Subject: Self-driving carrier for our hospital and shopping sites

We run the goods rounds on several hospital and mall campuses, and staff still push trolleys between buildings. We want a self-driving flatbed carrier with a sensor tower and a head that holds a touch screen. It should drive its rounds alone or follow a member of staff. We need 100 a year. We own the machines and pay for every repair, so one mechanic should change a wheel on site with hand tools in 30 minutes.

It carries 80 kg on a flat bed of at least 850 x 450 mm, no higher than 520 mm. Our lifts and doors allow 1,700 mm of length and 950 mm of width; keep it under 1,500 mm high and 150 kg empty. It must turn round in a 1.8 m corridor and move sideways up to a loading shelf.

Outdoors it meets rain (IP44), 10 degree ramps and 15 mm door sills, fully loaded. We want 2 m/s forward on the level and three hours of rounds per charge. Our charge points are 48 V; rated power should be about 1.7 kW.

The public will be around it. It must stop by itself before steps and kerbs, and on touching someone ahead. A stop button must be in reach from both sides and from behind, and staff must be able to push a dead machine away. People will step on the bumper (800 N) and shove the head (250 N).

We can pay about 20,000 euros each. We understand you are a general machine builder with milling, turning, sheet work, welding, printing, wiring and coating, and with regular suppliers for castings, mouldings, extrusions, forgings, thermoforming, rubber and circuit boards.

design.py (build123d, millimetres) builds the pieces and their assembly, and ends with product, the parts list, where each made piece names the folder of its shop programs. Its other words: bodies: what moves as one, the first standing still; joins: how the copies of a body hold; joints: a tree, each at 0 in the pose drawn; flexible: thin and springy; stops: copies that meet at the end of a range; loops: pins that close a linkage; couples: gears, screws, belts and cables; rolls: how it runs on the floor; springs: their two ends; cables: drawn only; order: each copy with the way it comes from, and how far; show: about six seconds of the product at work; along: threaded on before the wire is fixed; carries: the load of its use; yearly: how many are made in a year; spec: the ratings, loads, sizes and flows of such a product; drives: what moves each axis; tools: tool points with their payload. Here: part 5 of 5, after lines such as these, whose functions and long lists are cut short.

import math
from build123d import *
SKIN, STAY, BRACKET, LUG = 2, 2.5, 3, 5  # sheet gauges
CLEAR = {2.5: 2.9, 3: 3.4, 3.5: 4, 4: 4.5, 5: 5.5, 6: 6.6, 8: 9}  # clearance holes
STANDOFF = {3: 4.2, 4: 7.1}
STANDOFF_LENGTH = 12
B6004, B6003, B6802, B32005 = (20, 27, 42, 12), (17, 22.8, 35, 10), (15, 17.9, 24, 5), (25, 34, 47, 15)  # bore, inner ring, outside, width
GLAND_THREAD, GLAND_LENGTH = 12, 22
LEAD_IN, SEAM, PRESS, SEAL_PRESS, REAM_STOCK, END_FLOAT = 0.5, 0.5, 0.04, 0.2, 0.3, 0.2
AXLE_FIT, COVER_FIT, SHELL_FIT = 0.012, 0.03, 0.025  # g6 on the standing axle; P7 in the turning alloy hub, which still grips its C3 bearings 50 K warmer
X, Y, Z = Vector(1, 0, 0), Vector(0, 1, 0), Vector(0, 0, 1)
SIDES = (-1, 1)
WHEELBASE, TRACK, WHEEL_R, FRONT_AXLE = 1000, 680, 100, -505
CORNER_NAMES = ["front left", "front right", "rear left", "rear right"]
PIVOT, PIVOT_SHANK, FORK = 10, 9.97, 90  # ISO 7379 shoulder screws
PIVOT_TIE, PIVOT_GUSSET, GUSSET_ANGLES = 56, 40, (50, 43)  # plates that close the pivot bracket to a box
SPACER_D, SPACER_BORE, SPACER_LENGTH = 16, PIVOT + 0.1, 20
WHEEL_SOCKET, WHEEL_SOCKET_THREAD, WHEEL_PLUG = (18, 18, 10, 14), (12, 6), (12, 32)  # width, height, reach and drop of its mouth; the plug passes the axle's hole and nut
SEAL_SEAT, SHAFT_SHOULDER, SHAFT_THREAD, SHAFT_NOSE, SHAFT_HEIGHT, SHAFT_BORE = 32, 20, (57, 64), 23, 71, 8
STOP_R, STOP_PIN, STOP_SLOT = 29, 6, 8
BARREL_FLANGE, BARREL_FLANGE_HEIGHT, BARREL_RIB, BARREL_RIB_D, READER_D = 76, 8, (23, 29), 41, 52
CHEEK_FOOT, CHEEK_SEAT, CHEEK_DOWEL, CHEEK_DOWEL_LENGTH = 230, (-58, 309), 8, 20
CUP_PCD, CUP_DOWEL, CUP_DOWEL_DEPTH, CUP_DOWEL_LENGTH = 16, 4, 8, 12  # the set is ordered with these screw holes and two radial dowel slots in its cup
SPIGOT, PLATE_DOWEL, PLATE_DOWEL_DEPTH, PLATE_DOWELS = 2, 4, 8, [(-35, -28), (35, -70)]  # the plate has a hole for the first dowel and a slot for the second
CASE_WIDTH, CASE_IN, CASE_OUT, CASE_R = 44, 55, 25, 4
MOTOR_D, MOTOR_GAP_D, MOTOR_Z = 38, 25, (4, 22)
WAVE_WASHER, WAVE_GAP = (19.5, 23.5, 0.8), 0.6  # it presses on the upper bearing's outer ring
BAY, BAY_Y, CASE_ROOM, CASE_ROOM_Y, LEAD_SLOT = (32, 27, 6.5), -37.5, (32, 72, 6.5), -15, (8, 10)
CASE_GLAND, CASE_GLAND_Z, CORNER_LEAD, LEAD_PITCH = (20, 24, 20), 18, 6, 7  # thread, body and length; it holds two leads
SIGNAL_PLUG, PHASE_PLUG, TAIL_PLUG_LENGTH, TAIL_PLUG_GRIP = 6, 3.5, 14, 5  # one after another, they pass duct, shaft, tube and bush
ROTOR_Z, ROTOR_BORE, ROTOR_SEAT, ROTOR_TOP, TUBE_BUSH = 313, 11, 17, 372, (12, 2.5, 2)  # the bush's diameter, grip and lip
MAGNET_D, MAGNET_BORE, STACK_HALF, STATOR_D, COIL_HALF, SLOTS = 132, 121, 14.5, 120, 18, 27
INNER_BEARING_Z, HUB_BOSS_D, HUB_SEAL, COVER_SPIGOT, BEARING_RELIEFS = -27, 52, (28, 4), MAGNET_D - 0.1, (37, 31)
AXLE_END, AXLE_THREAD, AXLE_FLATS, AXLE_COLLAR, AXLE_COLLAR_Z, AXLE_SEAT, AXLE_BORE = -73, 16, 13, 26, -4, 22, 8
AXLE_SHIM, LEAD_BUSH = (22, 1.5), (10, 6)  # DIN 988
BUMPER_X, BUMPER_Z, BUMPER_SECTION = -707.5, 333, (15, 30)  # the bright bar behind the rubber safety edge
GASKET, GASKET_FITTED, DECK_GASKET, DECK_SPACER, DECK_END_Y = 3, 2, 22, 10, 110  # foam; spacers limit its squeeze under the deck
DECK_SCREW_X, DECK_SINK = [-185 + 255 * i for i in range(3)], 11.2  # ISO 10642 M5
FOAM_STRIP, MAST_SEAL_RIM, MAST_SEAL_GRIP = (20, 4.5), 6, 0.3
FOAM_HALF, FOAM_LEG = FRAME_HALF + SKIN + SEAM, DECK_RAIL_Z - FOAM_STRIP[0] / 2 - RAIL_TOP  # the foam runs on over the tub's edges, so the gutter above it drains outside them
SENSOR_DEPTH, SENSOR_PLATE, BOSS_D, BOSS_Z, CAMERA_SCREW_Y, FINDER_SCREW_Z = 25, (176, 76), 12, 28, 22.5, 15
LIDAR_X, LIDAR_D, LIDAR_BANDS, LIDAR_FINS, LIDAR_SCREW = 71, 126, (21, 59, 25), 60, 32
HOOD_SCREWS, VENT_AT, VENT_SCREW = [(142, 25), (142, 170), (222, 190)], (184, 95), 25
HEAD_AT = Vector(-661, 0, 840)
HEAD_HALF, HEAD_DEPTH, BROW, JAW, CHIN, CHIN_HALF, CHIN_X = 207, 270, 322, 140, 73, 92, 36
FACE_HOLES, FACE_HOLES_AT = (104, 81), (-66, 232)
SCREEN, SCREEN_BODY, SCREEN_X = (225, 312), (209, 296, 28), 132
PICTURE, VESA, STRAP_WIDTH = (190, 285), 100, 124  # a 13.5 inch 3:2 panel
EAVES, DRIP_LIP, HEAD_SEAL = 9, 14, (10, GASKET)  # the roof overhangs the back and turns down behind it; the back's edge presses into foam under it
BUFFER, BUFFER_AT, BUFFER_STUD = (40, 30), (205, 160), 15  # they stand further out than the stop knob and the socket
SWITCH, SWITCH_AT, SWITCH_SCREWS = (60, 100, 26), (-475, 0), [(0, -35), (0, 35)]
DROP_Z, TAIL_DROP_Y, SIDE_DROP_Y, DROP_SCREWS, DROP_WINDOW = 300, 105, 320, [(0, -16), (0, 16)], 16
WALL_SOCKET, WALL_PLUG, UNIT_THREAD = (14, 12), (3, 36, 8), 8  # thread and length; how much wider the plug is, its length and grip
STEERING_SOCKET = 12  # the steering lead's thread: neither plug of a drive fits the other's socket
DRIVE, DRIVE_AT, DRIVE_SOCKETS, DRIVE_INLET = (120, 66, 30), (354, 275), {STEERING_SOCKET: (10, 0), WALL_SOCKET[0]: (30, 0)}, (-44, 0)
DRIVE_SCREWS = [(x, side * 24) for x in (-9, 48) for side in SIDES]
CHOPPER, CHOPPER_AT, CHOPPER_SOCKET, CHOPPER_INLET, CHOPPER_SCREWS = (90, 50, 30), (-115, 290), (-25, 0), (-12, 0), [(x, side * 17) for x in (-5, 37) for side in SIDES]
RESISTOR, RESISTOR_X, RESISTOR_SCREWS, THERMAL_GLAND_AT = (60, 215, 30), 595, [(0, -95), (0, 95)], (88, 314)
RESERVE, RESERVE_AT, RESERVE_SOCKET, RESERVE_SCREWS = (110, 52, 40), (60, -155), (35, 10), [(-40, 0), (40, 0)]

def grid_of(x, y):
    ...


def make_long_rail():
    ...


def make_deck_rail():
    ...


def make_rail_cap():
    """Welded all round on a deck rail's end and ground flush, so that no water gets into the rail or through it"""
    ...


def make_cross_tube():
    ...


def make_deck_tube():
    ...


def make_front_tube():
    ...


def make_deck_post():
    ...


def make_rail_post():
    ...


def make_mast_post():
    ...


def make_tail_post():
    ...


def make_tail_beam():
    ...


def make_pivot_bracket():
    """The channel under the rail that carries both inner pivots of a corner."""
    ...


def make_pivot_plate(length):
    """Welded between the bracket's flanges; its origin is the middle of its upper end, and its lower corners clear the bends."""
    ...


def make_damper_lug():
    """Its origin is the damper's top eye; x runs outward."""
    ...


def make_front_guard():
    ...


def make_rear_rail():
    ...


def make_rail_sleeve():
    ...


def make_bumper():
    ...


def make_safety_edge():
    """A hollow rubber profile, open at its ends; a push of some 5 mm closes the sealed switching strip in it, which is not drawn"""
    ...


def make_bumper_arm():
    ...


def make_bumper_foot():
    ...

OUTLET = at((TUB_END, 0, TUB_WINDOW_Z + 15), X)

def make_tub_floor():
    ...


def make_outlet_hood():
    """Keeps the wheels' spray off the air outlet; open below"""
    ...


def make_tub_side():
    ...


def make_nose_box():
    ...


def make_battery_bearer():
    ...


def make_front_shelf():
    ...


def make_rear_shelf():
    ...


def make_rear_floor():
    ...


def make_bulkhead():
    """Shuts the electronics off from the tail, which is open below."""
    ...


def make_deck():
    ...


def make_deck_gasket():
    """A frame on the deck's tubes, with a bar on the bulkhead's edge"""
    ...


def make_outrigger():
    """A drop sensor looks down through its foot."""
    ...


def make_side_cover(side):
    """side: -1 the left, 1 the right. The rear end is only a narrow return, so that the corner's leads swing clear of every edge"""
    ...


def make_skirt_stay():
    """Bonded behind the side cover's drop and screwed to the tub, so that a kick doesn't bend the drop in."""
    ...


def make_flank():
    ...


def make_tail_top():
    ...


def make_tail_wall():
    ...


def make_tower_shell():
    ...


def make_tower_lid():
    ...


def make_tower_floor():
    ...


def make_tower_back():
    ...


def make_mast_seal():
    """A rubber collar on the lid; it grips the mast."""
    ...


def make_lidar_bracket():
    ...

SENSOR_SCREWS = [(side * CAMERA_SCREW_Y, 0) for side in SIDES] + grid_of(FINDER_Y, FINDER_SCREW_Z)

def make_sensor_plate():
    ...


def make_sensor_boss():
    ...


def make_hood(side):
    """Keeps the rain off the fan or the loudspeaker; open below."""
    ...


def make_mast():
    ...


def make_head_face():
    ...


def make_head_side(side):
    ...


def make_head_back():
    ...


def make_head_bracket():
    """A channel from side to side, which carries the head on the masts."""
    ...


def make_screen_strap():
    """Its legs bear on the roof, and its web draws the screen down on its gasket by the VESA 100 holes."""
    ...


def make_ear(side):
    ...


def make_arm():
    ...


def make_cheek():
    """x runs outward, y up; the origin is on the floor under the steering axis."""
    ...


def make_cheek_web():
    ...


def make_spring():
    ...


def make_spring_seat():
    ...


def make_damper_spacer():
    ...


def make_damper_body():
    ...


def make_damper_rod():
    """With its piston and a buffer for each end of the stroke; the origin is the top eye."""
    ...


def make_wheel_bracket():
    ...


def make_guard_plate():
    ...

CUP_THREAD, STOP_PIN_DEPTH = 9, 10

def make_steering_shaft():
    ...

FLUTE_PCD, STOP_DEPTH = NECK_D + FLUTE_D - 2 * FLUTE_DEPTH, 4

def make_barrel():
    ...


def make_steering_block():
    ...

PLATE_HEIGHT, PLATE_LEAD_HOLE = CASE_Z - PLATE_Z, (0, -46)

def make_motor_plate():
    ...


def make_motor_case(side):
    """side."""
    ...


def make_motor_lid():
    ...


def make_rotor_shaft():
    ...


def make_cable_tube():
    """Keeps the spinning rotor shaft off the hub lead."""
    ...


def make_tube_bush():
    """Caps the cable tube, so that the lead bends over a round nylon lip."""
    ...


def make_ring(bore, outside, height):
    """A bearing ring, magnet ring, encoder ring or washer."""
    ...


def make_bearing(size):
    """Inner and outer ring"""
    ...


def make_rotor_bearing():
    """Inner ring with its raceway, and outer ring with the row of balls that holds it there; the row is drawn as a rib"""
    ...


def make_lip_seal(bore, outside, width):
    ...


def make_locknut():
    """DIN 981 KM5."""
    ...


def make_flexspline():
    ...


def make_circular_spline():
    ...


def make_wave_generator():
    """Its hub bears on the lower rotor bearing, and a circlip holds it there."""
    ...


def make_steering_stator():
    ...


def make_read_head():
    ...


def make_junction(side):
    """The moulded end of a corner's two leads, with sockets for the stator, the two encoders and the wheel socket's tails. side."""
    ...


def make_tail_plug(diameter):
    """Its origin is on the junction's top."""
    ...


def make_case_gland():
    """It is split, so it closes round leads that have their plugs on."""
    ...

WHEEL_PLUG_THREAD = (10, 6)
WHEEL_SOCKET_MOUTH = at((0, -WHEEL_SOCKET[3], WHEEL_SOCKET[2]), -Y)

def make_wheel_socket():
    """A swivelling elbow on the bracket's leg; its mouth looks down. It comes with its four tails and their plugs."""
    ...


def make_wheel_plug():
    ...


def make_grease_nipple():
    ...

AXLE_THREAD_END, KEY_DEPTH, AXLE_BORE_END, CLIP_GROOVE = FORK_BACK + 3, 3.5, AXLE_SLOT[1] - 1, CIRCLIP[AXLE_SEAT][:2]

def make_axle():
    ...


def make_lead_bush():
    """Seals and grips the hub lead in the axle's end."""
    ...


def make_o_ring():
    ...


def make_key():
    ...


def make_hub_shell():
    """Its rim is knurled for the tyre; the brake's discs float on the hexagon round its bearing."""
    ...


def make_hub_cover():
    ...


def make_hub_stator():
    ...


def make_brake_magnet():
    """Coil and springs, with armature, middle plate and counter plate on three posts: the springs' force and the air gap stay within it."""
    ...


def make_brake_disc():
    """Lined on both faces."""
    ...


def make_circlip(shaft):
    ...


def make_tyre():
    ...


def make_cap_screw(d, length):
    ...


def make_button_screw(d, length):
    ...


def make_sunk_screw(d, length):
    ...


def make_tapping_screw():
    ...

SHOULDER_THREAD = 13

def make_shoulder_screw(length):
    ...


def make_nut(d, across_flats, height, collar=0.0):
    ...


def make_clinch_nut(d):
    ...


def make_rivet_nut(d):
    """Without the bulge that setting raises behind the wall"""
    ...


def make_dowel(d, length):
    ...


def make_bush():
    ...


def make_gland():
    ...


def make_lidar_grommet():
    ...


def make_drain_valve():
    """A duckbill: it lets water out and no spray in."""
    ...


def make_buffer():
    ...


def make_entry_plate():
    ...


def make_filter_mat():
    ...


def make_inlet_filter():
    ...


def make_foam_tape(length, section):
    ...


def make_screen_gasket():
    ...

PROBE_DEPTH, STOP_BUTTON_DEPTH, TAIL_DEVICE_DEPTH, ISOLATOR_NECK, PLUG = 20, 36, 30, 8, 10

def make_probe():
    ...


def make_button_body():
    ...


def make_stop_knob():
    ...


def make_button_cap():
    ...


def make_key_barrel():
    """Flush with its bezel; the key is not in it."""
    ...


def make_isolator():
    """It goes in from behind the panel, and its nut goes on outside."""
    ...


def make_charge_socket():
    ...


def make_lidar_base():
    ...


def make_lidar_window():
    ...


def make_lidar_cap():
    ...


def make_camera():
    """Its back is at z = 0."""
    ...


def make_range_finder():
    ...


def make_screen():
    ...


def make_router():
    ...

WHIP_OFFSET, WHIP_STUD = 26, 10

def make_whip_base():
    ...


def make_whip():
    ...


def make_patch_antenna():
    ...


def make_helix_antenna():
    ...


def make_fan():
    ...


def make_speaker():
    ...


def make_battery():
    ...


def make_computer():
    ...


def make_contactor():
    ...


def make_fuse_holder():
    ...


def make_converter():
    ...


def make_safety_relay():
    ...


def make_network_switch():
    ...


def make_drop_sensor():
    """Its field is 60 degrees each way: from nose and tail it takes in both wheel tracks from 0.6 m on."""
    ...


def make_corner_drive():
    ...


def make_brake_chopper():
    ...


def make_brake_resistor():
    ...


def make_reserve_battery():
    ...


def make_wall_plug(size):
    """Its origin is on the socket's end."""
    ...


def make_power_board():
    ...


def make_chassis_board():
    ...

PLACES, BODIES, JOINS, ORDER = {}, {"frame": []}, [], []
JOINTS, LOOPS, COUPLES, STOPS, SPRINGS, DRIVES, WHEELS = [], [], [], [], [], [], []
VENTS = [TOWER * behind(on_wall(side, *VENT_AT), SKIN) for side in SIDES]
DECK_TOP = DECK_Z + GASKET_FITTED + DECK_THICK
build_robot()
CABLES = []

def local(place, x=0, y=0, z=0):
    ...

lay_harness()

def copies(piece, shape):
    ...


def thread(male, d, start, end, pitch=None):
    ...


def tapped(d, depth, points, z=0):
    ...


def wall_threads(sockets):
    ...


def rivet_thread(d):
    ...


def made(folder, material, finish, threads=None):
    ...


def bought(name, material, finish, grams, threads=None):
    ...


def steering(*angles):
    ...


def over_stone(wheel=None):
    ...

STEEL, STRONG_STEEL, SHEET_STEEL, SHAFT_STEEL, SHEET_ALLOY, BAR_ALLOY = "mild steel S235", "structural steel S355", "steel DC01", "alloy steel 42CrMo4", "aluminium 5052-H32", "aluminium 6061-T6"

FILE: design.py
WHITE, BLACK, GRAPHITE, BLACK_ANODISED, NATURAL, BLACK_ZINC = "#ececec paint", "#1c1c1c paint", "#202426 paint", "#1a1a1a anodised", "aluminium", "#222222 paint"
DAMPER, TAPERED = "coil-over damper, 184 to 132 between 10 mm eyes, with bump and rebound buffers", "tapered roller bearing 32005 X, 25 x 47 x 15"
REDUCER, STEERING_MOTOR = "strain wave reducer set, size 17, 120:1, hollow, 24 N m rated, 54 peak", "frameless servo motor 38 x 18, 48 V 100 W, 0.25 N m"
HUB_MOTOR, BRAKE = "frameless hub motor 120 x 29, 27 slots, 30 poles, Hall sensors, 48 V 290 W, 11 N m", "spring-applied two-disc brake 94 x 26, 20 N m, 24 V, 25 W to lift and 8 W to hold"
OUTPUT_ENCODER, STOP = "absolute ring encoder 17 bit, 5 V", "latching emergency stop button 22 mm, three breaking contacts"
LIDAR, WHIP, PUSH = "lidar, 16 lines, PoE 10 W, IP67", "4G whip antenna with bulkhead elbow", "spring-return push button 22 mm, one making contact, 24 V 6 A, IP67"
KEYED = "spring-return key switch 22 mm, two making contacts, 24 V 2 A, key free only when off, IP65"
INNER_WHEEL_BEARING, OUTER_WHEEL_BEARING = "deep-groove ball bearing 6004-2RS/C3, 20 x 42 x 12", "deep-groove ball bearing 6003-2RS/C3, 17 x 35 x 10"
ROTOR_BEARING, LEAD_END = "deep-groove ball bearing 61802-2Z/C3, 15 x 24 x 5", "moulded end of two leads, with four keyed sockets and three phase sockets"
SPIN = math.degrees(math.atan2(WHEELBASE, TRACK))

if __name__ == "__main__":
    assembly = Compound(children=[
        *copies("Long rail", make_long_rail()),  # Long rail
        *copies("Deck rail", make_deck_rail()),  # Deck rail
        *copies("Rail cap", make_rail_cap()),  # Rail cap
        *copies("Front tube", make_front_tube()),  # Front tube
        *copies("Cross tube", make_cross_tube()),  # Cross tube
        *copies("Deck tube", make_deck_tube()),  # Deck tube
        *copies("Deck post", make_deck_post()),  # Deck post
        *copies("Rail post", make_rail_post()),  # Rail post
        *copies("Mast post", make_mast_post()),  # Mast post
        *copies("Tail post", make_tail_post()),  # Tail post
        *copies("Tail beam", make_tail_beam()),  # Tail beam
        *copies("Pivot bracket", make_pivot_bracket()),  # Pivot bracket
        *copies("Pivot tie", make_pivot_plate(PIVOT_TIE)),  # Pivot tie
        *copies("Pivot gusset", make_pivot_plate(PIVOT_GUSSET)),  # Pivot gusset
        *copies("Damper lug", make_damper_lug()),  # Damper lug
        *copies("Front guard", make_front_guard()),  # Front guard
        *copies("Rear rail", make_rear_rail()),  # Rear rail
        *copies("Rail sleeve", make_rail_sleeve()),  # Rail sleeve
        *copies("Bumper", make_bumper()),  # Bumper
        *copies("Bumper arm", make_bumper_arm()),  # Bumper arm
        *copies("Bumper foot", make_bumper_foot()),  # Bumper foot
        *copies("Tub floor", make_tub_floor()),  # Tub floor
        *copies("Tub side", make_tub_side()),  # Tub side
        *copies("Nose box", make_nose_box()),  # Nose box
        *copies("Outlet hood", make_outlet_hood()),  # Outlet hood
        *copies("Battery bearer", make_battery_bearer()),  # Battery bearer
        *copies("Front shelf", make_front_shelf()),  # Front shelf
        *copies("Rear shelf", make_rear_shelf()),  # Rear shelf
        *copies("Rear floor", make_rear_floor()),  # Rear floor
        *copies("Bulkhead", make_bulkhead()),  # Bulkhead
        *copies("Deck", make_deck()),  # Deck
        *copies("Deck gasket", make_deck_gasket()),  # Deck gasket
        *copies("Outrigger", make_outrigger()),  # Outrigger
        *copies("Left side cover", make_side_cover(-1)),  # Left side cover
        *copies("Right side cover", make_side_cover(1)),  # Right side cover
        *copies("Skirt stay", make_skirt_stay()),  # Skirt stay
        *copies("Flank", make_flank()),  # Flank
        *copies("Tail top", make_tail_top()),  # Tail top
        *copies("Tail wall", make_tail_wall()),  # Tail wall
        *copies("Tower shell", make_tower_shell()),  # Tower shell
        *copies("Tower lid", make_tower_lid()),  # Tower lid
        *copies("Tower floor", make_tower_floor()),  # Tower floor
        *copies("Tower back", make_tower_back()),  # Tower back
        *copies("Mast seal", make_mast_seal()),  # Mast seal
        *copies("Lidar bracket", make_lidar_bracket()),  # Lidar bracket
        *copies("Sensor plate", make_sensor_plate()),  # Sensor plate
        *copies("Sensor boss", make_sensor_boss()),  # Sensor boss
        *copies("Left hood", make_hood(-1)),  # Left hood
        *copies("Right hood", make_hood(1)),  # Right hood
        *copies("Mast", make_mast()),  # Mast
        *copies("Head face", make_head_face()),  # Head face
        *copies("Left head side", make_head_side(-1)),  # Left head side
        *copies("Right head side", make_head_side(1)),  # Right head side
        *copies("Head back", make_head_back()),  # Head back
        *copies("Head bracket", make_head_bracket()),  # Head bracket
        *copies("Screen strap", make_screen_strap()),  # Screen strap
        *copies("Left ear", make_ear(-1)),  # Left ear
        *copies("Right ear", make_ear(1)),  # Right ear
        *copies("Suspension arm", make_arm()),  # Suspension arm
        *copies("Cheek", make_cheek()),  # Cheek
        *copies("Cheek web", make_cheek_web()),  # Cheek web
        *copies("Spring", make_spring()),  # Spring
        *copies("Spring seat", make_spring_seat()),  # Spring seat
        *copies("Damper spacer", make_damper_spacer()),  # Damper spacer
        *copies("Wheel bracket", make_wheel_bracket()),  # Wheel bracket
        *copies("Guard plate", make_guard_plate()),  # Guard plate
        *copies("Steering shaft", make_steering_shaft()),  # Steering shaft
        *copies("Front barrel", make_barrel()),  # Front barrel
        *copies("Rear barrel", make_barrel()),  # Rear barrel
        *copies("Steering block", make_steering_block()),  # Steering block
        *copies("Motor plate", make_motor_plate()),  # Motor plate
        *copies("Motor case A", make_motor_case(1)),  # Motor case A
        *copies("Motor case B", make_motor_case(-1)),  # Motor case B
        *copies("Motor lid", make_motor_lid()),  # Motor lid
        *copies("Rotor shaft", make_rotor_shaft()),  # Rotor shaft
        *copies("Cable tube", make_cable_tube()),  # Cable tube
        *copies("Axle", make_axle()),  # Axle
        *copies("Hub shell", make_hub_shell()),  # Hub shell
        *copies("Hub cover", make_hub_cover()),  # Hub cover
        *copies("Power board", make_power_board()),  # Power board
        *copies("Chassis board", make_chassis_board()),  # Chassis board
        *copies("Flange screw", make_button_screw(6, 25)),  # Flange screw
        *copies("Gear screw", make_cap_screw(3, 12)),  # Gear screw
        *copies("Drive screw", make_button_screw(4, 8)),  # Drive screw
        *copies("Web screw", make_button_screw(6, 16)),  # Web screw
        *copies("Plate screw", make_cap_screw(5, 45)),  # Plate screw
        *copies("Case screw", make_cap_screw(3, 70)),  # Case screw
        *copies("Cheek screw", make_button_screw(8, 20)),  # Cheek screw
        *copies("Hub screw", make_button_screw(4, 12)),  # Hub screw
        *copies("Guard screw", make_button_screw(4, 8)),  # Guard screw
        *copies("Equipment screw", make_button_screw(4, 8)),  # Equipment screw
        *copies("Board screw", make_button_screw(3, 6)),  # Board screw
        *copies("Drop screw", make_button_screw(3, 6)),  # Drop screw
        *copies("Side drop screw", make_button_screw(3, 8)),  # Side drop screw
        *copies("Lidar screw", make_cap_screw(5, 12)),  # Lidar screw
        *copies("Face screw", make_button_screw(2.5, 6)),  # Face screw
        *copies("Hood screw", make_tapping_screw()),  # Hood screw
        *copies("Tub screw", make_cap_screw(5, 16)),  # Tub screw
        *copies("Cover screw", make_button_screw(5, 16)),  # Cover screw
        *copies("Side screw", make_button_screw(5, 16)),  # Side screw
        *copies("Back screw", make_button_screw(4, 8)),  # Back screw
        *copies("Deck screw", make_sunk_screw(5, 20)),  # Deck screw
        *copies("Sleeve screw", make_button_screw(5, 16)),  # Sleeve screw
        *copies("Frame screw", make_cap_screw(6, 16)),  # Frame screw
        *copies("Bumper screw", make_cap_screw(8, 12)),  # Bumper screw
        *copies("Bar screw", make_sunk_screw(8, 30)),  # Bar screw
        *copies("Mast screw", make_cap_screw(6, 12)),  # Mast screw
        *copies("Tower screw", make_cap_screw(8, 20)),  # Tower screw
        *copies("Pivot nut", make_nut(8, 13, 6.8, 2.4)),  # Pivot nut
        *copies("Buffer nut", make_nut(8, 13, 6.8, 2.4)),  # Buffer nut
        *copies("Axle nut", make_nut(16, 24, 14.8, 4.8)),  # Axle nut
        *copies("Axle washer", make_ring(17, 30, 3)),  # Axle washer
        *copies("Gland nut", make_nut(12, 18, 6)),  # Gland nut
        *copies("Whip nut", make_nut(10, 16, 5)),  # Whip nut
        *copies("Cover nut", make_clinch_nut(4)),  # Cover nut
        *copies("Bracket nut", make_clinch_nut(6)),  # Bracket nut
        *copies("Shelf standoff", make_ring(4, STANDOFF[4], STANDOFF_LENGTH)),  # Shelf standoff
        *copies("Board standoff", make_ring(3, STANDOFF[3], STANDOFF_LENGTH)),  # Board standoff
        *copies("Stop pin", make_dowel(STOP_PIN, STOP_PIN_DEPTH + STOP_DEPTH)),  # Stop pin
        *copies("Plate dowel", make_dowel(PLATE_DOWEL, PLATE_DOWEL_DEPTH + PLATE_HEIGHT)),  # Plate dowel
        *copies("O-ring", make_o_ring()),  # O-ring
        *copies("Cheek dowel", make_dowel(CHEEK_DOWEL, CHEEK_DOWEL_LENGTH)),  # Cheek dowel
        *copies("Inner wheel bearing inner ring", make_bearing(B6004)[0]),  # Inner wheel bearing inner ring
        *copies("Inner wheel bearing outer ring", make_bearing(B6004)[1]),  # Inner wheel bearing outer ring
        *copies("Outer wheel bearing inner ring", make_bearing(B6003)[0]),  # Outer wheel bearing inner ring
        *copies("Outer wheel bearing outer ring", make_bearing(B6003)[1]),  # Outer wheel bearing outer ring
        *copies("Rotor bearing inner ring", make_rotor_bearing()[0]),  # Rotor bearing inner ring
        *copies("Rotor bearing outer ring", make_rotor_bearing()[1]),  # Rotor bearing outer ring
        *copies("Pivot screw", make_shoulder_screw(FORK)),  # Pivot screw
        *copies("Long pivot screw", make_shoulder_screw(FORK + SPACER_LENGTH + PIVOT)),  # Long pivot screw
        *copies("Damper screw", make_shoulder_screw(PIVOT + 2 * LUG)),  # Damper screw
        *copies("Rivet nut M5", make_rivet_nut(5)),  # Rivet nut M5
        *copies("Rivet nut M6", make_rivet_nut(6)),  # Rivet nut M6
        *copies("Rivet nut M8", make_rivet_nut(8)),  # Rivet nut M8
        *copies("Cup dowel", make_dowel(CUP_DOWEL, CUP_DOWEL_LENGTH)),  # Cup dowel
        *copies("Axle shim", make_ring(AXLE_THREAD + 0.1, *AXLE_SHIM)),  # Axle shim
        *copies("Lead bush", make_lead_bush()),  # Lead bush
        *copies("Tube bush", make_tube_bush()),  # Tube bush
        *copies("Deck spacer", make_ring(CLEAR[5], DECK_SPACER, GASKET_FITTED)),  # Deck spacer
        *copies("Drain valve", make_drain_valve()),  # Drain valve
        *copies("Buffer", make_buffer()),  # Buffer
        *copies("Grease nipple", make_grease_nipple()),  # Grease nipple
        *copies("Inlet filter", make_inlet_filter()),  # Inlet filter
        *copies("Foam strip", make_foam_tape(2 * FOAM_HALF, FOAM_STRIP)),  # Foam strip
        *copies("Foam leg", make_foam_tape(FOAM_LEG, FOAM_STRIP)),  # Foam leg
        *copies("Head seal", make_foam_tape(2 * (HEAD_HALF - SKIN - SEAM), HEAD_SEAL)),  # Head seal
        *copies("Safety edge", make_safety_edge()),  # Safety edge
        *copies("Wave washer", make_ring(*WAVE_WASHER)),  # Wave washer
        *copies("Screen gasket", make_screen_gasket()),  # Screen gasket
        *copies("Bush", make_bush()),  # Bush
        *copies("Damper body", make_damper_body()),  # Damper body
        *copies("Damper rod", make_damper_rod()),  # Damper rod
        *copies("Steering bearing inner ring", make_bearing(B32005)[0]),  # Steering bearing inner ring
        *copies("Steering bearing outer ring", make_bearing(B32005)[1]),  # Steering bearing outer ring
        *copies("Locknut", make_locknut()),  # Locknut
        *copies("Steering seal", make_lip_seal(SEAL_SEAT, B32005[2] + SEAL_PRESS, 7)),  # Steering seal
        *copies("Hub seal", make_lip_seal(B6004[0] - 2 * AXLE_FIT, HUB_SEAL[0] + SEAL_PRESS, HUB_SEAL[1])),  # Hub seal
        *copies("Flexspline", make_flexspline()),  # Flexspline
        *copies("Circular spline", make_circular_spline()),  # Circular spline
        *copies("Wave generator", make_wave_generator()),  # Wave generator
        *copies("Steering stator", make_steering_stator()),  # Steering stator
        *copies("Steering rotor", make_ring(ROTOR_SEAT + 0.04, MOTOR_GAP_D - 0.8, 14)),  # Steering rotor
        *copies("Motor encoder ring", make_ring(B6802[0] + 0.05, 24, 3)),  # Motor encoder ring
        *copies("Wheel encoder ring", make_ring(HUB_BOSS_D + 0.05, 62, 4)),  # Wheel encoder ring
        *copies("Encoder head", make_read_head()),  # Encoder head
        *copies("Output encoder ring", make_ring(SHAFT_NOSE + 0.05, 44, 4)),  # Output encoder ring
        *copies("Output encoder reader", make_ring(30, READER_D - 0.05, 4)),  # Output encoder reader
        *copies("Corner drive", make_corner_drive()),  # Corner drive
        *copies("Wall plug", make_wall_plug(WALL_SOCKET[0])),  # Wall plug
        *copies("Steering plug", make_wall_plug(STEERING_SOCKET)),  # Steering plug

        *copies("Junction A", make_junction(1)),  # Junction A
        *copies("Junction B", make_junction(-1)),  # Junction B
        *copies("Signal plug", make_tail_plug(SIGNAL_PLUG)),  # Signal plug
        *copies("Phase plug", make_tail_plug(PHASE_PLUG)),  # Phase plug
        *copies("Case gland", make_case_gland()),  # Case gland
        *copies("Wheel socket", make_wheel_socket()),  # Wheel socket
        *copies("Wheel plug", make_wheel_plug()),  # Wheel plug
        *copies("Key", make_key()),  # Key
        *copies("Hub stator", make_hub_stator()),  # Hub stator
        *copies("Hub magnet ring", make_ring(MAGNET_BORE, MAGNET_D - 0.06, 2 * STACK_HALF)),  # Hub magnet ring
        *copies("Brake magnet", make_brake_magnet()),  # Brake magnet
        *copies("Brake disc", make_brake_disc()),  # Brake disc
        *copies("Circlip", make_circlip(AXLE_SEAT)),  # Circlip
        *copies("Rotor circlip", make_circlip(B6802[0])),  # Rotor circlip
        *copies("Lidar grommet", make_lidar_grommet()),  # Lidar grommet
        *copies("Entry plate", make_entry_plate()),  # Entry plate
        *copies("Filter mat", make_filter_mat()),  # Filter mat
        *copies("Tyre", make_tyre()),  # Tyre
        *copies("Gland", make_gland()),  # Gland
        *copies("Panel nut", make_nut(22, 27, 4)),  # Panel nut
        *copies("Probe", make_probe()),  # Probe
        *copies("Stop button", make_button_body()),  # Stop button
        *copies("Stop knob", make_stop_knob()),  # Stop knob
        *copies("Push button", make_button_body()),  # Push button
        *copies("Button cap", make_button_cap()),  # Button cap
        *copies("Key switch", make_button_body()),  # Key switch
        *copies("Key barrel", make_key_barrel()),  # Key barrel
        *copies("Isolator", make_isolator()),  # Isolator
        *copies("Charge socket", make_charge_socket()),  # Charge socket
        *copies("Lidar base", make_lidar_base()),  # Lidar base
        *copies("Lidar window", make_lidar_window()),  # Lidar window
        *copies("Lidar cap", make_lidar_cap()),  # Lidar cap
        *copies("Depth camera", make_camera()),  # Depth camera
        *copies("Range finder", make_range_finder()),  # Range finder
        *copies("Screen", make_screen()),  # Screen
        *copies("Router", make_router()),  # Router
        *copies("Whip base", make_whip_base()),  # Whip base
        *copies("Whip", make_whip()),  # Whip
        *copies("Patch antenna", make_patch_antenna()),  # Patch antenna
        *copies("Helix antenna", make_helix_antenna()),  # Helix antenna
        *copies("Fan", make_fan()),  # Fan
        *copies("Loudspeaker", make_speaker()),  # Loudspeaker
        *copies("Battery", make_battery()),  # Battery
        *copies("Computer", make_computer()),  # Computer
        *copies("Contactor", make_contactor()),  # Contactor
        *copies("Main fuse", make_fuse_holder()),  # Main fuse
        *copies("Converter", make_converter()),  # Converter
        *copies("Brake chopper", make_brake_chopper()),  # Brake chopper
        *copies("Brake resistor", make_brake_resistor()),  # Brake resistor
        *copies("Reserve battery", make_reserve_battery()),  # Reserve battery
        *copies("Safety relay", make_safety_relay()),  # Safety relay
        *copies("Network switch", make_network_switch()),  # Network switch
        *copies("Drop sensor", make_drop_sensor()),  # Drop sensor
    ])

product = {
    "name": "Outdoor transport robot",
    "yearly": 100,
    "pieces": {
        "Long rail": made("long_rail", STRONG_STEEL, BLACK),
        "Deck rail": made("deck_rail", STEEL, BLACK),
        "Rail cap": made("rail_cap", STEEL, BLACK),
        "Front tube": made("front_tube", STEEL, BLACK),
        "Cross tube": made("cross_tube", STEEL, BLACK),
        "Deck tube": made("deck_tube", STEEL, BLACK),
        "Deck post": made("deck_post", STEEL, BLACK),
        "Rail post": made("rail_post", STEEL, BLACK),
        "Mast post": made("mast_post", STEEL, BLACK),
        "Tail post": made("tail_post", STEEL, BLACK),
        "Tail beam": made("tail_beam", STEEL, BLACK),
        "Pivot bracket": made("pivot_bracket", STRONG_STEEL, BLACK),
        "Pivot tie": made("pivot_tie", STRONG_STEEL, BLACK),
        "Pivot gusset": made("pivot_gusset", STRONG_STEEL, BLACK),
        "Damper lug": made("damper_lug", STEEL, BLACK),
        "Front guard": made("front_guard", STRONG_STEEL, BLACK),
        "Rear rail": made("rear_rail", STRONG_STEEL, BLACK),
        "Rail sleeve": made("rail_sleeve", BAR_ALLOY, BLACK_ANODISED),
        "Bumper": made("bumper", BAR_ALLOY, NATURAL),
        "Bumper arm": made("bumper_arm", STEEL, BLACK),
        "Bumper foot": made("bumper_foot", STEEL, BLACK),
        "Tub floor": made("tub_floor", SHEET_ALLOY, GRAPHITE),
        "Tub side": made("tub_side", SHEET_ALLOY, GRAPHITE),
        "Nose box": made("nose_box", SHEET_ALLOY, GRAPHITE),
        "Outlet hood": made("outlet_hood", SHEET_ALLOY, GRAPHITE),
        "Battery bearer": made("battery_bearer", SHEET_ALLOY, GRAPHITE),
        "Front shelf": made("front_shelf", SHEET_ALLOY, NATURAL),
        "Rear shelf": made("rear_shelf", SHEET_ALLOY, NATURAL),
        "Rear floor": made("rear_floor", SHEET_ALLOY, BLACK),
        "Bulkhead": made("bulkhead", SHEET_ALLOY, BLACK),
        "Deck": made("deck", SHEET_ALLOY, WHITE),
        "Deck gasket": made("deck_gasket", "foam", "black foam"),
        "Outrigger": made("outrigger", SHEET_STEEL, BLACK),
        "Left side cover": made("left_side_cover", SHEET_ALLOY, WHITE),
        "Right side cover": made("right_side_cover", SHEET_ALLOY, WHITE),
        "Skirt stay": made("skirt_stay", SHEET_ALLOY, BLACK),
        "Flank": made("flank", SHEET_ALLOY, WHITE),
        "Tail top": made("tail_top", SHEET_ALLOY, WHITE),
        "Tail wall": made("tail_wall", SHEET_ALLOY, WHITE),
        "Tower shell": made("tower_shell", SHEET_ALLOY, WHITE),
        "Tower lid": made("tower_lid", SHEET_ALLOY, WHITE),
        "Tower floor": made("tower_floor", SHEET_ALLOY, WHITE),
        "Tower back": made("tower_back", SHEET_ALLOY, WHITE),
        "Mast seal": made("mast_seal", "rubber EPDM", "#dcdcdc rubber"),
        "Lidar bracket": made("lidar_bracket", SHEET_ALLOY, NATURAL),
        "Sensor plate": made("sensor_plate", SHEET_ALLOY, BLACK_ANODISED),
        "Sensor boss": made("sensor_boss", BAR_ALLOY, WHITE),
        "Left hood": made("left_hood", "PA12", WHITE),
        "Right hood": made("right_hood", "PA12", WHITE),
        "Mast": made("mast", "aluminium 6063-T6", "#77777a paint"),
        "Head face": made("head_face", SHEET_ALLOY, WHITE),
        "Left head side": made("left_head_side", SHEET_ALLOY, WHITE),
        "Right head side": made("right_head_side", SHEET_ALLOY, WHITE),
        "Head back": made("head_back", SHEET_ALLOY, WHITE),
        "Head bracket": made("head_bracket", SHEET_ALLOY, WHITE),
        "Screen strap": made("screen_strap", SHEET_STEEL, BLACK),
        "Left ear": made("left_ear", "PA12", WHITE),
        "Right ear": made("right_ear", "PA12", WHITE),
        "Suspension arm": made("suspension_arm", BAR_ALLOY, BLACK_ANODISED),
        "Cheek": made("cheek", STRONG_STEEL, BLACK),
        "Cheek web": made("cheek_web", BAR_ALLOY, BLACK_ANODISED),
        "Spring": made("spring", "spring steel", BLACK),
        "Spring seat": made("spring_seat", SHEET_ALLOY, BLACK_ANODISED),
        "Damper spacer": made("damper_spacer", BAR_ALLOY, BLACK_ANODISED),
        "Wheel bracket": made("wheel_bracket", BAR_ALLOY, BLACK_ANODISED),
        "Guard plate": made("guard_plate", SHEET_ALLOY, BLACK),
        "Steering shaft": made("steering_shaft", SHAFT_STEEL, "blackened steel", [thread(True, B32005[0], (0, 0, SHAFT_THREAD[1]), (0, 0, SHAFT_THREAD[0]), 1.5)]),
        "Front barrel": made("barrel", BAR_ALLOY, BLACK_ANODISED),
        "Rear barrel": made("barrel", BAR_ALLOY, NATURAL),
        "Steering block": made("steering_block", BAR_ALLOY, BLACK_ANODISED),
        "Motor plate": made("motor_plate", BAR_ALLOY, BLACK_ANODISED),
        "Motor case A": made("motor_case_a", BAR_ALLOY, BLACK_ANODISED),
        "Motor case B": made("motor_case_b", BAR_ALLOY, BLACK_ANODISED),
        "Motor lid": made("motor_lid", BAR_ALLOY, BLACK_ANODISED),
        "Rotor shaft": made("rotor_shaft", SHAFT_STEEL, "steel"),
        "Cable tube": made("cable_tube", "stainless steel 304", "stainless steel"),
        "Axle": made("axle", SHAFT_STEEL, "blackened steel", [thread(True, AXLE_THREAD, (0, 0, AXLE_END), (0, 0, AXLE_THREAD_END), 1.5)]),
        "Hub shell": made("hub_shell", BAR_ALLOY, BLACK_ANODISED),
        "Hub cover": made("hub_cover", BAR_ALLOY, BLACK_ANODISED),
        "Power board": made("power_board", "FR4", "green plastic"),
        "Chassis board": made("chassis_board", "FR4", "green plastic"),
        "Flange screw": {"bought": "ISO7380 M6x25", "finish": "stainless steel"},
        "Gear screw": {"bought": "ISO4762 M3x12", "finish": "blackened steel"},
        "Drive screw": {"bought": "ISO7380 M4x8", "finish": BLACK_ZINC},
        "Web screw": {"bought": "ISO7380 M6x16", "finish": BLACK_ZINC},
        "Plate screw": {"bought": "ISO4762 M5x45", "finish": "stainless steel"},
        "Case screw": {"bought": "ISO4762 M3x70", "finish": "stainless steel"},
        "Cheek screw": {"bought": "ISO7380 M8x20", "finish": BLACK_ZINC},
        "Hub screw": {"bought": "ISO7380 M4x12", "finish": BLACK_ZINC},
        "Guard screw": {"bought": "ISO7380 M4x8", "finish": BLACK_ZINC},
        "Equipment screw": {"bought": "ISO7380 M4x8", "finish": "stainless steel"},
        "Board screw": {"bought": "ISO7380 M3x6", "finish": "stainless steel"},
        "Drop screw": {"bought": "ISO7380 M3x6", "finish": BLACK_ZINC},
        "Side drop screw": {"bought": "ISO7380 M3x8", "finish": BLACK_ZINC},
        "Lidar screw": {"bought": "ISO4762 M5x12", "finish": "stainless steel"},
        "Face screw": {"bought": "ISO7380 M2.5x6", "finish": BLACK_ZINC},
        "Hood screw": {"bought": "TAPPING 3.5x9.5", "finish": "stainless steel"},
        "Tub screw": {"bought": "ISO4762 M5x16", "finish": BLACK_ZINC},
        "Cover screw": {"bought": "ISO7380 M5x16", "finish": WHITE},
        "Side screw": {"bought": "ISO7380 M5x16", "finish": BLACK_ZINC},
        "Back screw": {"bought": "ISO7380 M4x8", "finish": "stainless steel"},
        "Deck screw": {"bought": "ISO10642 M5x20", "finish": "stainless steel"},
        "Sleeve screw": {"bought": "ISO7380 M5x16", "finish": "stainless steel"},
        "Frame screw": {"bought": "ISO4762 M6x16", "finish": "stainless steel"},
        "Bumper screw": {"bought": "ISO4762 M8x12", "finish": "stainless steel"},
        "Bar screw": {"bought": "ISO10642 M8x30", "finish": BLACK_ZINC},
        "Mast screw": {"bought": "ISO4762 M6x12", "finish": "stainless steel"},
        "Tower screw": {"bought": "ISO4762 M8x20", "finish": "stainless steel"},
        "Pivot nut": {"bought": "ISO7040 M8", "finish": "stainless steel"},
        "Buffer nut": {"bought": "ISO7040 M8", "finish": "stainless steel"},
        "Axle nut": {"bought": "ISO10511 M16x1.5", "finish": BLACK_ZINC},
        "Axle washer": {"bought": "ISO7089 M16", "finish": BLACK_ZINC},
        "Gland nut": {"bought": "ISO4035 M12x1.5", "finish": "stainless steel"},
        "Whip nut": {"bought": "ISO4035 M10x0.75", "finish": "stainless steel"},
        "Cover nut": {"bought": "CLINCH M4", "finish": "stainless steel"},
        "Bracket nut": {"bought": "CLINCH M6", "finish": "stainless steel"},
        "Shelf standoff": {"bought": "STANDOFF M4x12", "finish": "stainless steel"},
        "Board standoff": {"bought": "STANDOFF M3x12", "finish": "stainless steel"},
        "Stop pin": {"bought": "ISO2338 6x14", "finish": "stainless steel"},
        "Plate dowel": {"bought": "ISO2338 4x16", "finish": "blackened steel"},
        "O-ring": {"bought": "ORING 129x1.5", "finish": "black rubber"},
        "Cheek dowel": {"bought": "ISO2338 8x20", "finish": "blackened steel"},
        "Inner wheel bearing inner ring": bought(INNER_WHEEL_BEARING, "bearing steel 100Cr6", "steel", 22),
        "Inner wheel bearing outer ring": bought(INNER_WHEEL_BEARING, "bearing steel 100Cr6", "steel", 47),
        "Outer wheel bearing inner ring": bought(OUTER_WHEEL_BEARING, "bearing steel 100Cr6", "steel", 13),
        "Outer wheel bearing outer ring": bought(OUTER_WHEEL_BEARING, "bearing steel 100Cr6", "steel", 26),
        "Rotor bearing inner ring": bought(ROTOR_BEARING, "bearing steel 100Cr6", "steel", 3),
        "Rotor bearing outer ring": bought(ROTOR_BEARING, "bearing steel 100Cr6", "steel", 4),
        "Pivot screw": bought("shoulder screw ISO 7379 10 x 90 M8, 12.9, zinc flake", "alloy steel 42CrMo4", "zinc steel", 72, [thread(True, 8, (0, 0, -90), (0, 0, -90 - SHOULDER_THREAD))]),
        "Long pivot screw": bought("shoulder screw ISO 7379 10 x 120 M8, 12.9, zinc flake", "alloy steel 42CrMo4", "zinc steel", 90, [thread(True, 8, (0, 0, -120), (0, 0, -120 - SHOULDER_THREAD))]),
        "Damper screw": bought("shoulder screw ISO 7379 10 x 20 M8, 12.9, zinc flake", "alloy steel 42CrMo4", "zinc steel", 28, [thread(True, 8, (0, 0, -20), (0, 0, -20 - SHOULDER_THREAD))]),
        "Rivet nut M5": bought("countersunk rivet nut M5 for a 3 mm wall", "steel", "zinc steel", 2, rivet_thread(5)),
        "Rivet nut M6": bought("countersunk rivet nut M6 for a 3 mm wall", "steel", "zinc steel", 4, rivet_thread(6)),
        "Rivet nut M8": bought("countersunk rivet nut M8 for a 3 mm wall", "steel", "zinc steel", 7, rivet_thread(8)),
        "Cup dowel": bought("hardened dowel ISO 8734 4 x 12", "bearing steel 100Cr6", "steel", 1),
        "Axle shim": bought("support washer DIN 988 16 x 22 x 1.5", "spring steel", "zinc steel", 2),
        "Lead bush": bought("cable bush for a 10 mm bore and a 6 mm cable", "rubber EPDM", "black rubber", 1),
        "Tube bush": bought("nylon end bush for a 9 mm tube", "PA6", "white plastic", 1),
        "Deck spacer": bought("spacer washer 5.5 x 10 x 2", "stainless steel 304", "stainless steel", 1),
        "Drain valve": bought("snap-in duckbill drain for a 10 mm hole", "rubber EPDM", "black rubber", 1),
        "Buffer": bought("rubber buffer 40 x 30 with a stud M8 x 15", "rubber NR", "black rubber", 60, [thread(True, 8, (0, 0, 0), (0, 0, -BUFFER_STUD))]),
        "Grease nipple": bought("grease nipple M5, long", "steel", "blackened steel", 3, [thread(True, 5, (0, 0, 0), (0, 0, -5.5))]),
        "Inlet filter": bought("self-adhesive filter mat G3, 56 round", "foam", "grey foam", 1),
        "Foam strip": bought("self-adhesive closed-cell EPDM foam tape 20 x 4.5", "foam", "black foam", 5),
        "Foam leg": bought("self-adhesive closed-cell EPDM foam tape 20 x 4.5, short length", "foam", "black foam", 1),
        "Head seal": bought("self-adhesive closed-cell EPDM foam tape 10 x 3", "foam", "black foam", 2),
        "Safety edge": bought("safety edge 30 x 35, self-adhesive foot, 8k2 end resistor, 12 V, IP65", "rubber EPDM", "#262626 rubber", 380),
        "Wave washer": bought("bearing preload wave washer 19.5 x 23.5, 1.5 free, 25 N at 0.6", "spring steel", "blackened steel", 1) | {"flexible": True},
        "Screen gasket": bought("self-adhesive closed-cell EPDM foam gasket of the screen, 3 thick", "foam", "black foam", 4),
        "Bush": bought("flanged plain bush 10 x 12 x 12, PTFE-lined bronze", "phosphor bronze", "bronze", 4),
        "Damper body": bought(DAMPER, "aluminium", BLACK_ANODISED, 130),
        "Damper rod": bought(DAMPER, "steel", "stainless steel", 70),
        "Steering bearing inner ring": bought(TAPERED, "bearing steel 100Cr6", "steel", 60),
        "Steering bearing outer ring": bought(TAPERED, "bearing steel 100Cr6", "steel", 55),
        "Locknut": bought("shaft locknut DIN 981 KM5, M25 x 1.5", "steel", "steel", 28, [thread(False, B32005[0], (0, 0, 0), (0, 0, 7), 1.5)]),
        "Steering seal": bought("radial shaft seal DIN 3760 32 x 47 x 7 NBR", "rubber NBR", "black rubber", 9),
        "Hub seal": bought("radial shaft seal 20 x 28 x 4 NBR", "rubber NBR", "black rubber", 2),
        "Flexspline": bought(REDUCER, "steel", "steel", 45),
        "Circular spline": bought(REDUCER, "steel", "steel", 65),
        "Wave generator": bought(REDUCER, "steel", "steel", 60),
        "Steering stator": bought(STEERING_MOTOR, "copper", "copper", 70),
        "Steering rotor": bought(STEERING_MOTOR, "steel", "nickel", 24),
        "Motor encoder ring": bought("magnetic encoder ring 15 x 24, 4096 counts", "steel", "dark grey paint", 5),
        "Wheel encoder ring": bought("magnetic encoder ring 52 x 62, 4096 counts", "steel", "dark grey paint", 22),
        "Encoder head": bought("magnetic encoder read head 5 V", "PBT-GF30", "green plastic", 2),
        "Output encoder ring": bought(OUTPUT_ENCODER, "steel", "dark grey paint", 25),
        "Output encoder reader": bought(OUTPUT_ENCODER, "FR4", "green plastic", 10),
        "Corner drive": bought("two-axis servo drive 48 V, 20 A and 8 A peak, CAN, logic supply, two-channel safe torque off, 24 V brake output with release input", "aluminium", "#2b4f8a paint", 450,
                               tapped(4, UNIT_THREAD, DRIVE_SCREWS) + wall_threads(DRIVE_SOCKETS.items())),
        "Wall plug": bought("keyed hybrid plug with coupling nut M14 x 1, IP67", "PA6", "black plastic", 20, [thread(False, WALL_SOCKET[0], (0, 0, -WALL_PLUG[2]), (0, 0, 0), 1)]),
        "Steering plug": bought("keyed hybrid plug with coupling nut M12 x 1, IP67", "PA6", "black plastic", 16, [thread(False, STEERING_SOCKET, (0, 0, -WALL_PLUG[2]), (0, 0, 0), 1)]),
        "Junction A": bought(f"{LEAD_END}, right-handed", "PA6", "black plastic", 14),
        "Junction B": bought(f"{LEAD_END}, left-handed", "PA6", "black plastic", 14),
        "Signal plug": bought("keyed miniature plug 6 mm, 9 poles, 2 A", "PA6", "black plastic", 1),
        "Phase plug": bought("insulated bullet plug 2 mm, 25 A, colour-coded", "brass", "black plastic", 1),
        "Case gland": bought("split cable gland M20 x 1.5 for two 6 mm leads, IP67", "PA6", "black plastic", 12, [thread(True, CASE_GLAND[0], (0, 0, 0), (0, 0, (BAY[0] - CASE_WIDTH) / 2), 1.5)]),
        "Wheel socket": bought("keyed elbow socket, 3 power and 9 signal poles, sealed stem M12 x 1, with 280 mm tails, IP67", "PA6", "black plastic", 15,
                               [thread(True, WHEEL_SOCKET_THREAD[0], (0, 0, 0), (0, 0, -WHEEL_SOCKET_THREAD[1]), 1),
                                thread(False, WHEEL_PLUG_THREAD[0], tuple(WHEEL_SOCKET_MOUTH.position), tuple(local(WHEEL_SOCKET_MOUTH, z=-WHEEL_PLUG_THREAD[1])), 0.75)]),
        "Wheel plug": bought("keyed hub motor plug 12 mm, 3 power and 9 signal poles, IP67", "PA6", "black plastic", 10, [thread(True, WHEEL_PLUG_THREAD[0], (0, 0, 0), (0, 0, 0.5 - WHEEL_PLUG_THREAD[1]), 0.75)]),
        "Key": bought("parallel key DIN 6885 A 6 x 6 x 20", "steel C45", "steel", 6),
        "Hub stator": bought(HUB_MOTOR, "copper", "copper", 1380),
        "Hub magnet ring": bought(HUB_MOTOR, "steel", "nickel", 480),
        "Brake magnet": bought(BRAKE, "steel", "zinc steel", 800),
        "Brake disc": bought(BRAKE, "steel", "dark grey paint", 45),
        "Circlip": bought("circlip DIN 471 22 x 1.2", "spring steel", "blackened steel", 2) | {"flexible": True},
        "Rotor circlip": bought("circlip DIN 471 15 x 1", "spring steel", "blackened steel", 1) | {"flexible": True},
        "Lidar grommet": bought("oval grommet 32 x 14 for 2 mm sheet", "rubber EPDM", "black rubber", 3),
        "Entry plate": bought("snap-in membrane cable entry plate 240 x 44", "rubber EPDM", "black rubber", 60),
        "Filter mat": bought("self-adhesive filter mat G3, 110 x 56", "foam", "grey foam", 2),
        "Tyre": bought("solid block-tread tyre 200 x 54 for a 148 rim", "rubber NR", "black rubber", 670),
        "Gland": bought("cable gland M12 x 1.5 for 4 to 7 mm, IP68", "PA6", "black plastic", 5, [thread(True, GLAND_THREAD, (0, 0, 0), (0, 0, -8), 1.5)]),
        "Panel nut": bought("panel nut M22 x 1", "PA6", "black plastic", 2, [thread(False, 22, (0, 0, 0), (0, 0, 4), 1)]),
        "Probe": bought("ultrasonic probe M22, 12 V, RS-485, IP67", "ABS", "white plastic", 18, [thread(True, 22, (0, 0, 0), (0, 0, -PROBE_DEPTH), 1)]),
        "Stop button": bought(STOP, "PA6-GF30", "#9a9aa6 plastic", 35, [thread(True, 22, (0, 0, 0), (0, 0, -14), 1)]),
        "Stop knob": bought(STOP, "PA6-GF30", "#bcbcc8 plastic", 15),
        "Push button": bought(PUSH, "PA6-GF30", "#9a9aa6 plastic", 30, [thread(True, 22, (0, 0, 0), (0, 0, -14), 1)]),
        "Button cap": bought(PUSH, "PA6-GF30", "#2b4f8a plastic", 4),
        "Key switch": bought(KEYED, "PA6-GF30", "black plastic", 40, [thread(True, 22, (0, 0, 0), (0, 0, -14), 1)]),
        "Key barrel": bought(KEYED, "brass", "nickel", 15),
        "Isolator": bought("battery isolator with key, M22 neck, two M6 studs, 60 V 100 A", "PA6-GF30", "black plastic", 110, [thread(True, 22, (0, 0, ISOLATOR_NECK), (0, 0, -SKIN), 1)]),
        "Charge socket": bought("charge socket 22 mm, 3 poles, 60 V 15 A, IP67", "PA6-GF30", "black plastic", 30, [thread(True, 22, (0, 0, 0), (0, 0, -TAIL_DEVICE_DEPTH), 1)]),
        "Lidar base": bought(LIDAR, "aluminium", "#9c9c9c paint", 650, tapped(5, 10, grid_of(LIDAR_SCREW, LIDAR_SCREW))),
        "Lidar window": bought(LIDAR, "PC", "#151515 plastic", 110),
        "Lidar cap": bought(LIDAR, "aluminium", "#9c9c9c paint", 290),
        "Depth camera": bought("stereo depth camera, USB 5 V 3 W", "aluminium", "black plastic", 90, tapped(3, 6, SENSOR_SCREWS[:2])),
        "Range finder": bought("time-of-flight range finder 12 V 1 W, RS-485", "ABS", "black plastic", 20, tapped(3, 6, [(0, side * FINDER_SCREW_Z) for side in SIDES])),
        "Screen": bought("13.5 inch 3:2 touch screen, IP65 front, USB-C 12 V 12 W", "glass", "#2a2a2a plastic", 1500, tapped(4, 8, grid_of(VESA / 2, VESA / 2), -SCREEN_BODY[2])),
        "Router": bought("4G router with RTK and UWB receivers, PoE 8 W", "aluminium", "dark grey paint", 380, tapped(2.5, 6, grid_of(FACE_HOLES[0] / 2, FACE_HOLES[1] / 2))),
        "Whip base": bought(WHIP, "brass", "black plastic", 15, [thread(True, 10, (0, 0, 0), (0, 0, -WHIP_STUD), 0.75)]),
        "Whip": bought(WHIP, "ABS", "#c4c2d2 plastic", 25),
        "Patch antenna": bought("self-adhesive UWB antenna", "ABS", "black plastic", 20),
        "Helix antenna": bought("multi-band helical GNSS antenna 27 x 56", "ABS", "black plastic", 19),
        "Fan": bought("fan 60 x 25 with grille, 12 V 2 W", "PBT-GF30", "black plastic", 60, tapped(4, 10, grid_of(VENT_SCREW, VENT_SCREW))),
        "Loudspeaker": bought("loudspeaker 4 ohm 5 W, splash-proof", "ABS", "black plastic", 90, tapped(4, 8, grid_of(VENT_SCREW, VENT_SCREW))),
        "Battery": bought("LiFePO4 battery 48 V 30 Ah, 15 cells, 60 A and 100 A for 10 s, with protection and thermistor", "steel", "#27436b paint", 15000),
        "Computer": bought("fanless computer 12 V 40 W", "aluminium", "aluminium", 1600),
        "Contactor": bought("DC contactor 100 A, 12 V coil with suppressor, mirror contact", "PBT-GF30", "black plastic", 350),
        "Main fuse": bought("fuse holder with MIDI fuse 58 V 70 A", "PA6-GF30", "red plastic", 70),
        "Converter": bought("DC-DC converter 48 V to 12 V 120 W", "aluminium", "aluminium", 330),
        "Brake chopper": bought("brake chopper for a 48 V bus, opens at 56 V, 30 A", "aluminium", "aluminium", 220, tapped(4, UNIT_THREAD, CHOPPER_SCREWS) + wall_threads([(WALL_SOCKET[0], CHOPPER_SOCKET)])),
        "Brake resistor": bought("aluminium-cased brake resistor 2 ohm 300 W with a thermal switch that opens at 120 C, IP65", "aluminium", "aluminium", 650, tapped(4, UNIT_THREAD, RESISTOR_SCREWS)),
        "Reserve battery": bought("LiFePO4 reserve battery 24 V 1.5 Ah with protection, thermistor and 48 V charger", "ABS", "#27436b plastic", 480, tapped(4, UNIT_THREAD, RESERVE_SCREWS)),
        "Safety relay": bought("safety relay 12 V with inputs for two-channel stop buttons, an 8k2 edge and a thermal switch, monitored reset, four contacts, coded plugs", "PC", "yellow plastic", 190),
        "Network switch": bought("Ethernet switch with PoE, 12 V 3 W", "aluminium", "dark grey paint", 220, tapped(4, 8, SWITCH_SCREWS)),
        "Drop sensor": bought("multi-zone time-of-flight drop sensor, 60 x 60 degrees, 12 V 1 W, RS-485, IP67", "ABS", "black plastic", 25, tapped(3, 6, DROP_SCREWS)),
    },
    "bodies": BODIES,
    "joins": JOINS,
    "joints": JOINTS,
    "loops": LOOPS,
    "couples": COUPLES,
    "stops": STOPS,
    "springs": SPRINGS,
    "drives": DRIVES,
    "rolls": {"along": [-1, 0, 0], "wheels": WHEELS},
    "cables": CABLES,
    "order": ORDER,
    "tools": [{"on": "Deck-1", "at": [DECK_SCREW_X[1], 0, DECK_TOP], "payload_kg": 80}],
    "carries": [{"on": ["Deck-1"], "newtons": 785}],
    "show": [
        *[{"move": {"roll": 200 * n} | over_stone(wheel), "seconds": 0.3, "steady": True} for n, wheel in enumerate([*CORNER_NAMES, None], 1)],
        {"move": steering(25, 25, -25, -25), "seconds": 0.6},
        {"move": steering(-SPIN, SPIN, SPIN, -SPIN), "seconds": 0.9},
        {"move": steering(90, 90, 90, 90), "seconds": 1},
        {"move": steering(0, 0, 0, 0), "seconds": 0.6},
        {"move": {"roll": 0}, "seconds": 1.2},
    ],
    "spec": {
        "grams": 120000,
        "loads": [{"on": "Bumper-1", "newtons": 800, "way": [0, 0, -1], "at": [BUMPER_X, 0, BUMPER_Z + BUMPER_SECTION[1] / 2]},  # someone steps on it
                  {"on": "Head face-1", "newtons": 250, "way": [1, 0, 0], "at": tuple(HEAD_AT + Z * BROW)},  # pushed by hand
                  *[{"joint": drive["joint"], "newton_metres": drive["peak"]} for drive in DRIVES[:2]]],
        "volts": 48, "watts": 1700, "ip": 44,
        "flows": [{"of": "air", "bar": 0.0005, "in": tuple(VENTS[1].position), "out": tuple(OUTLET.position - X * 10)}],  # cooling
    },
}
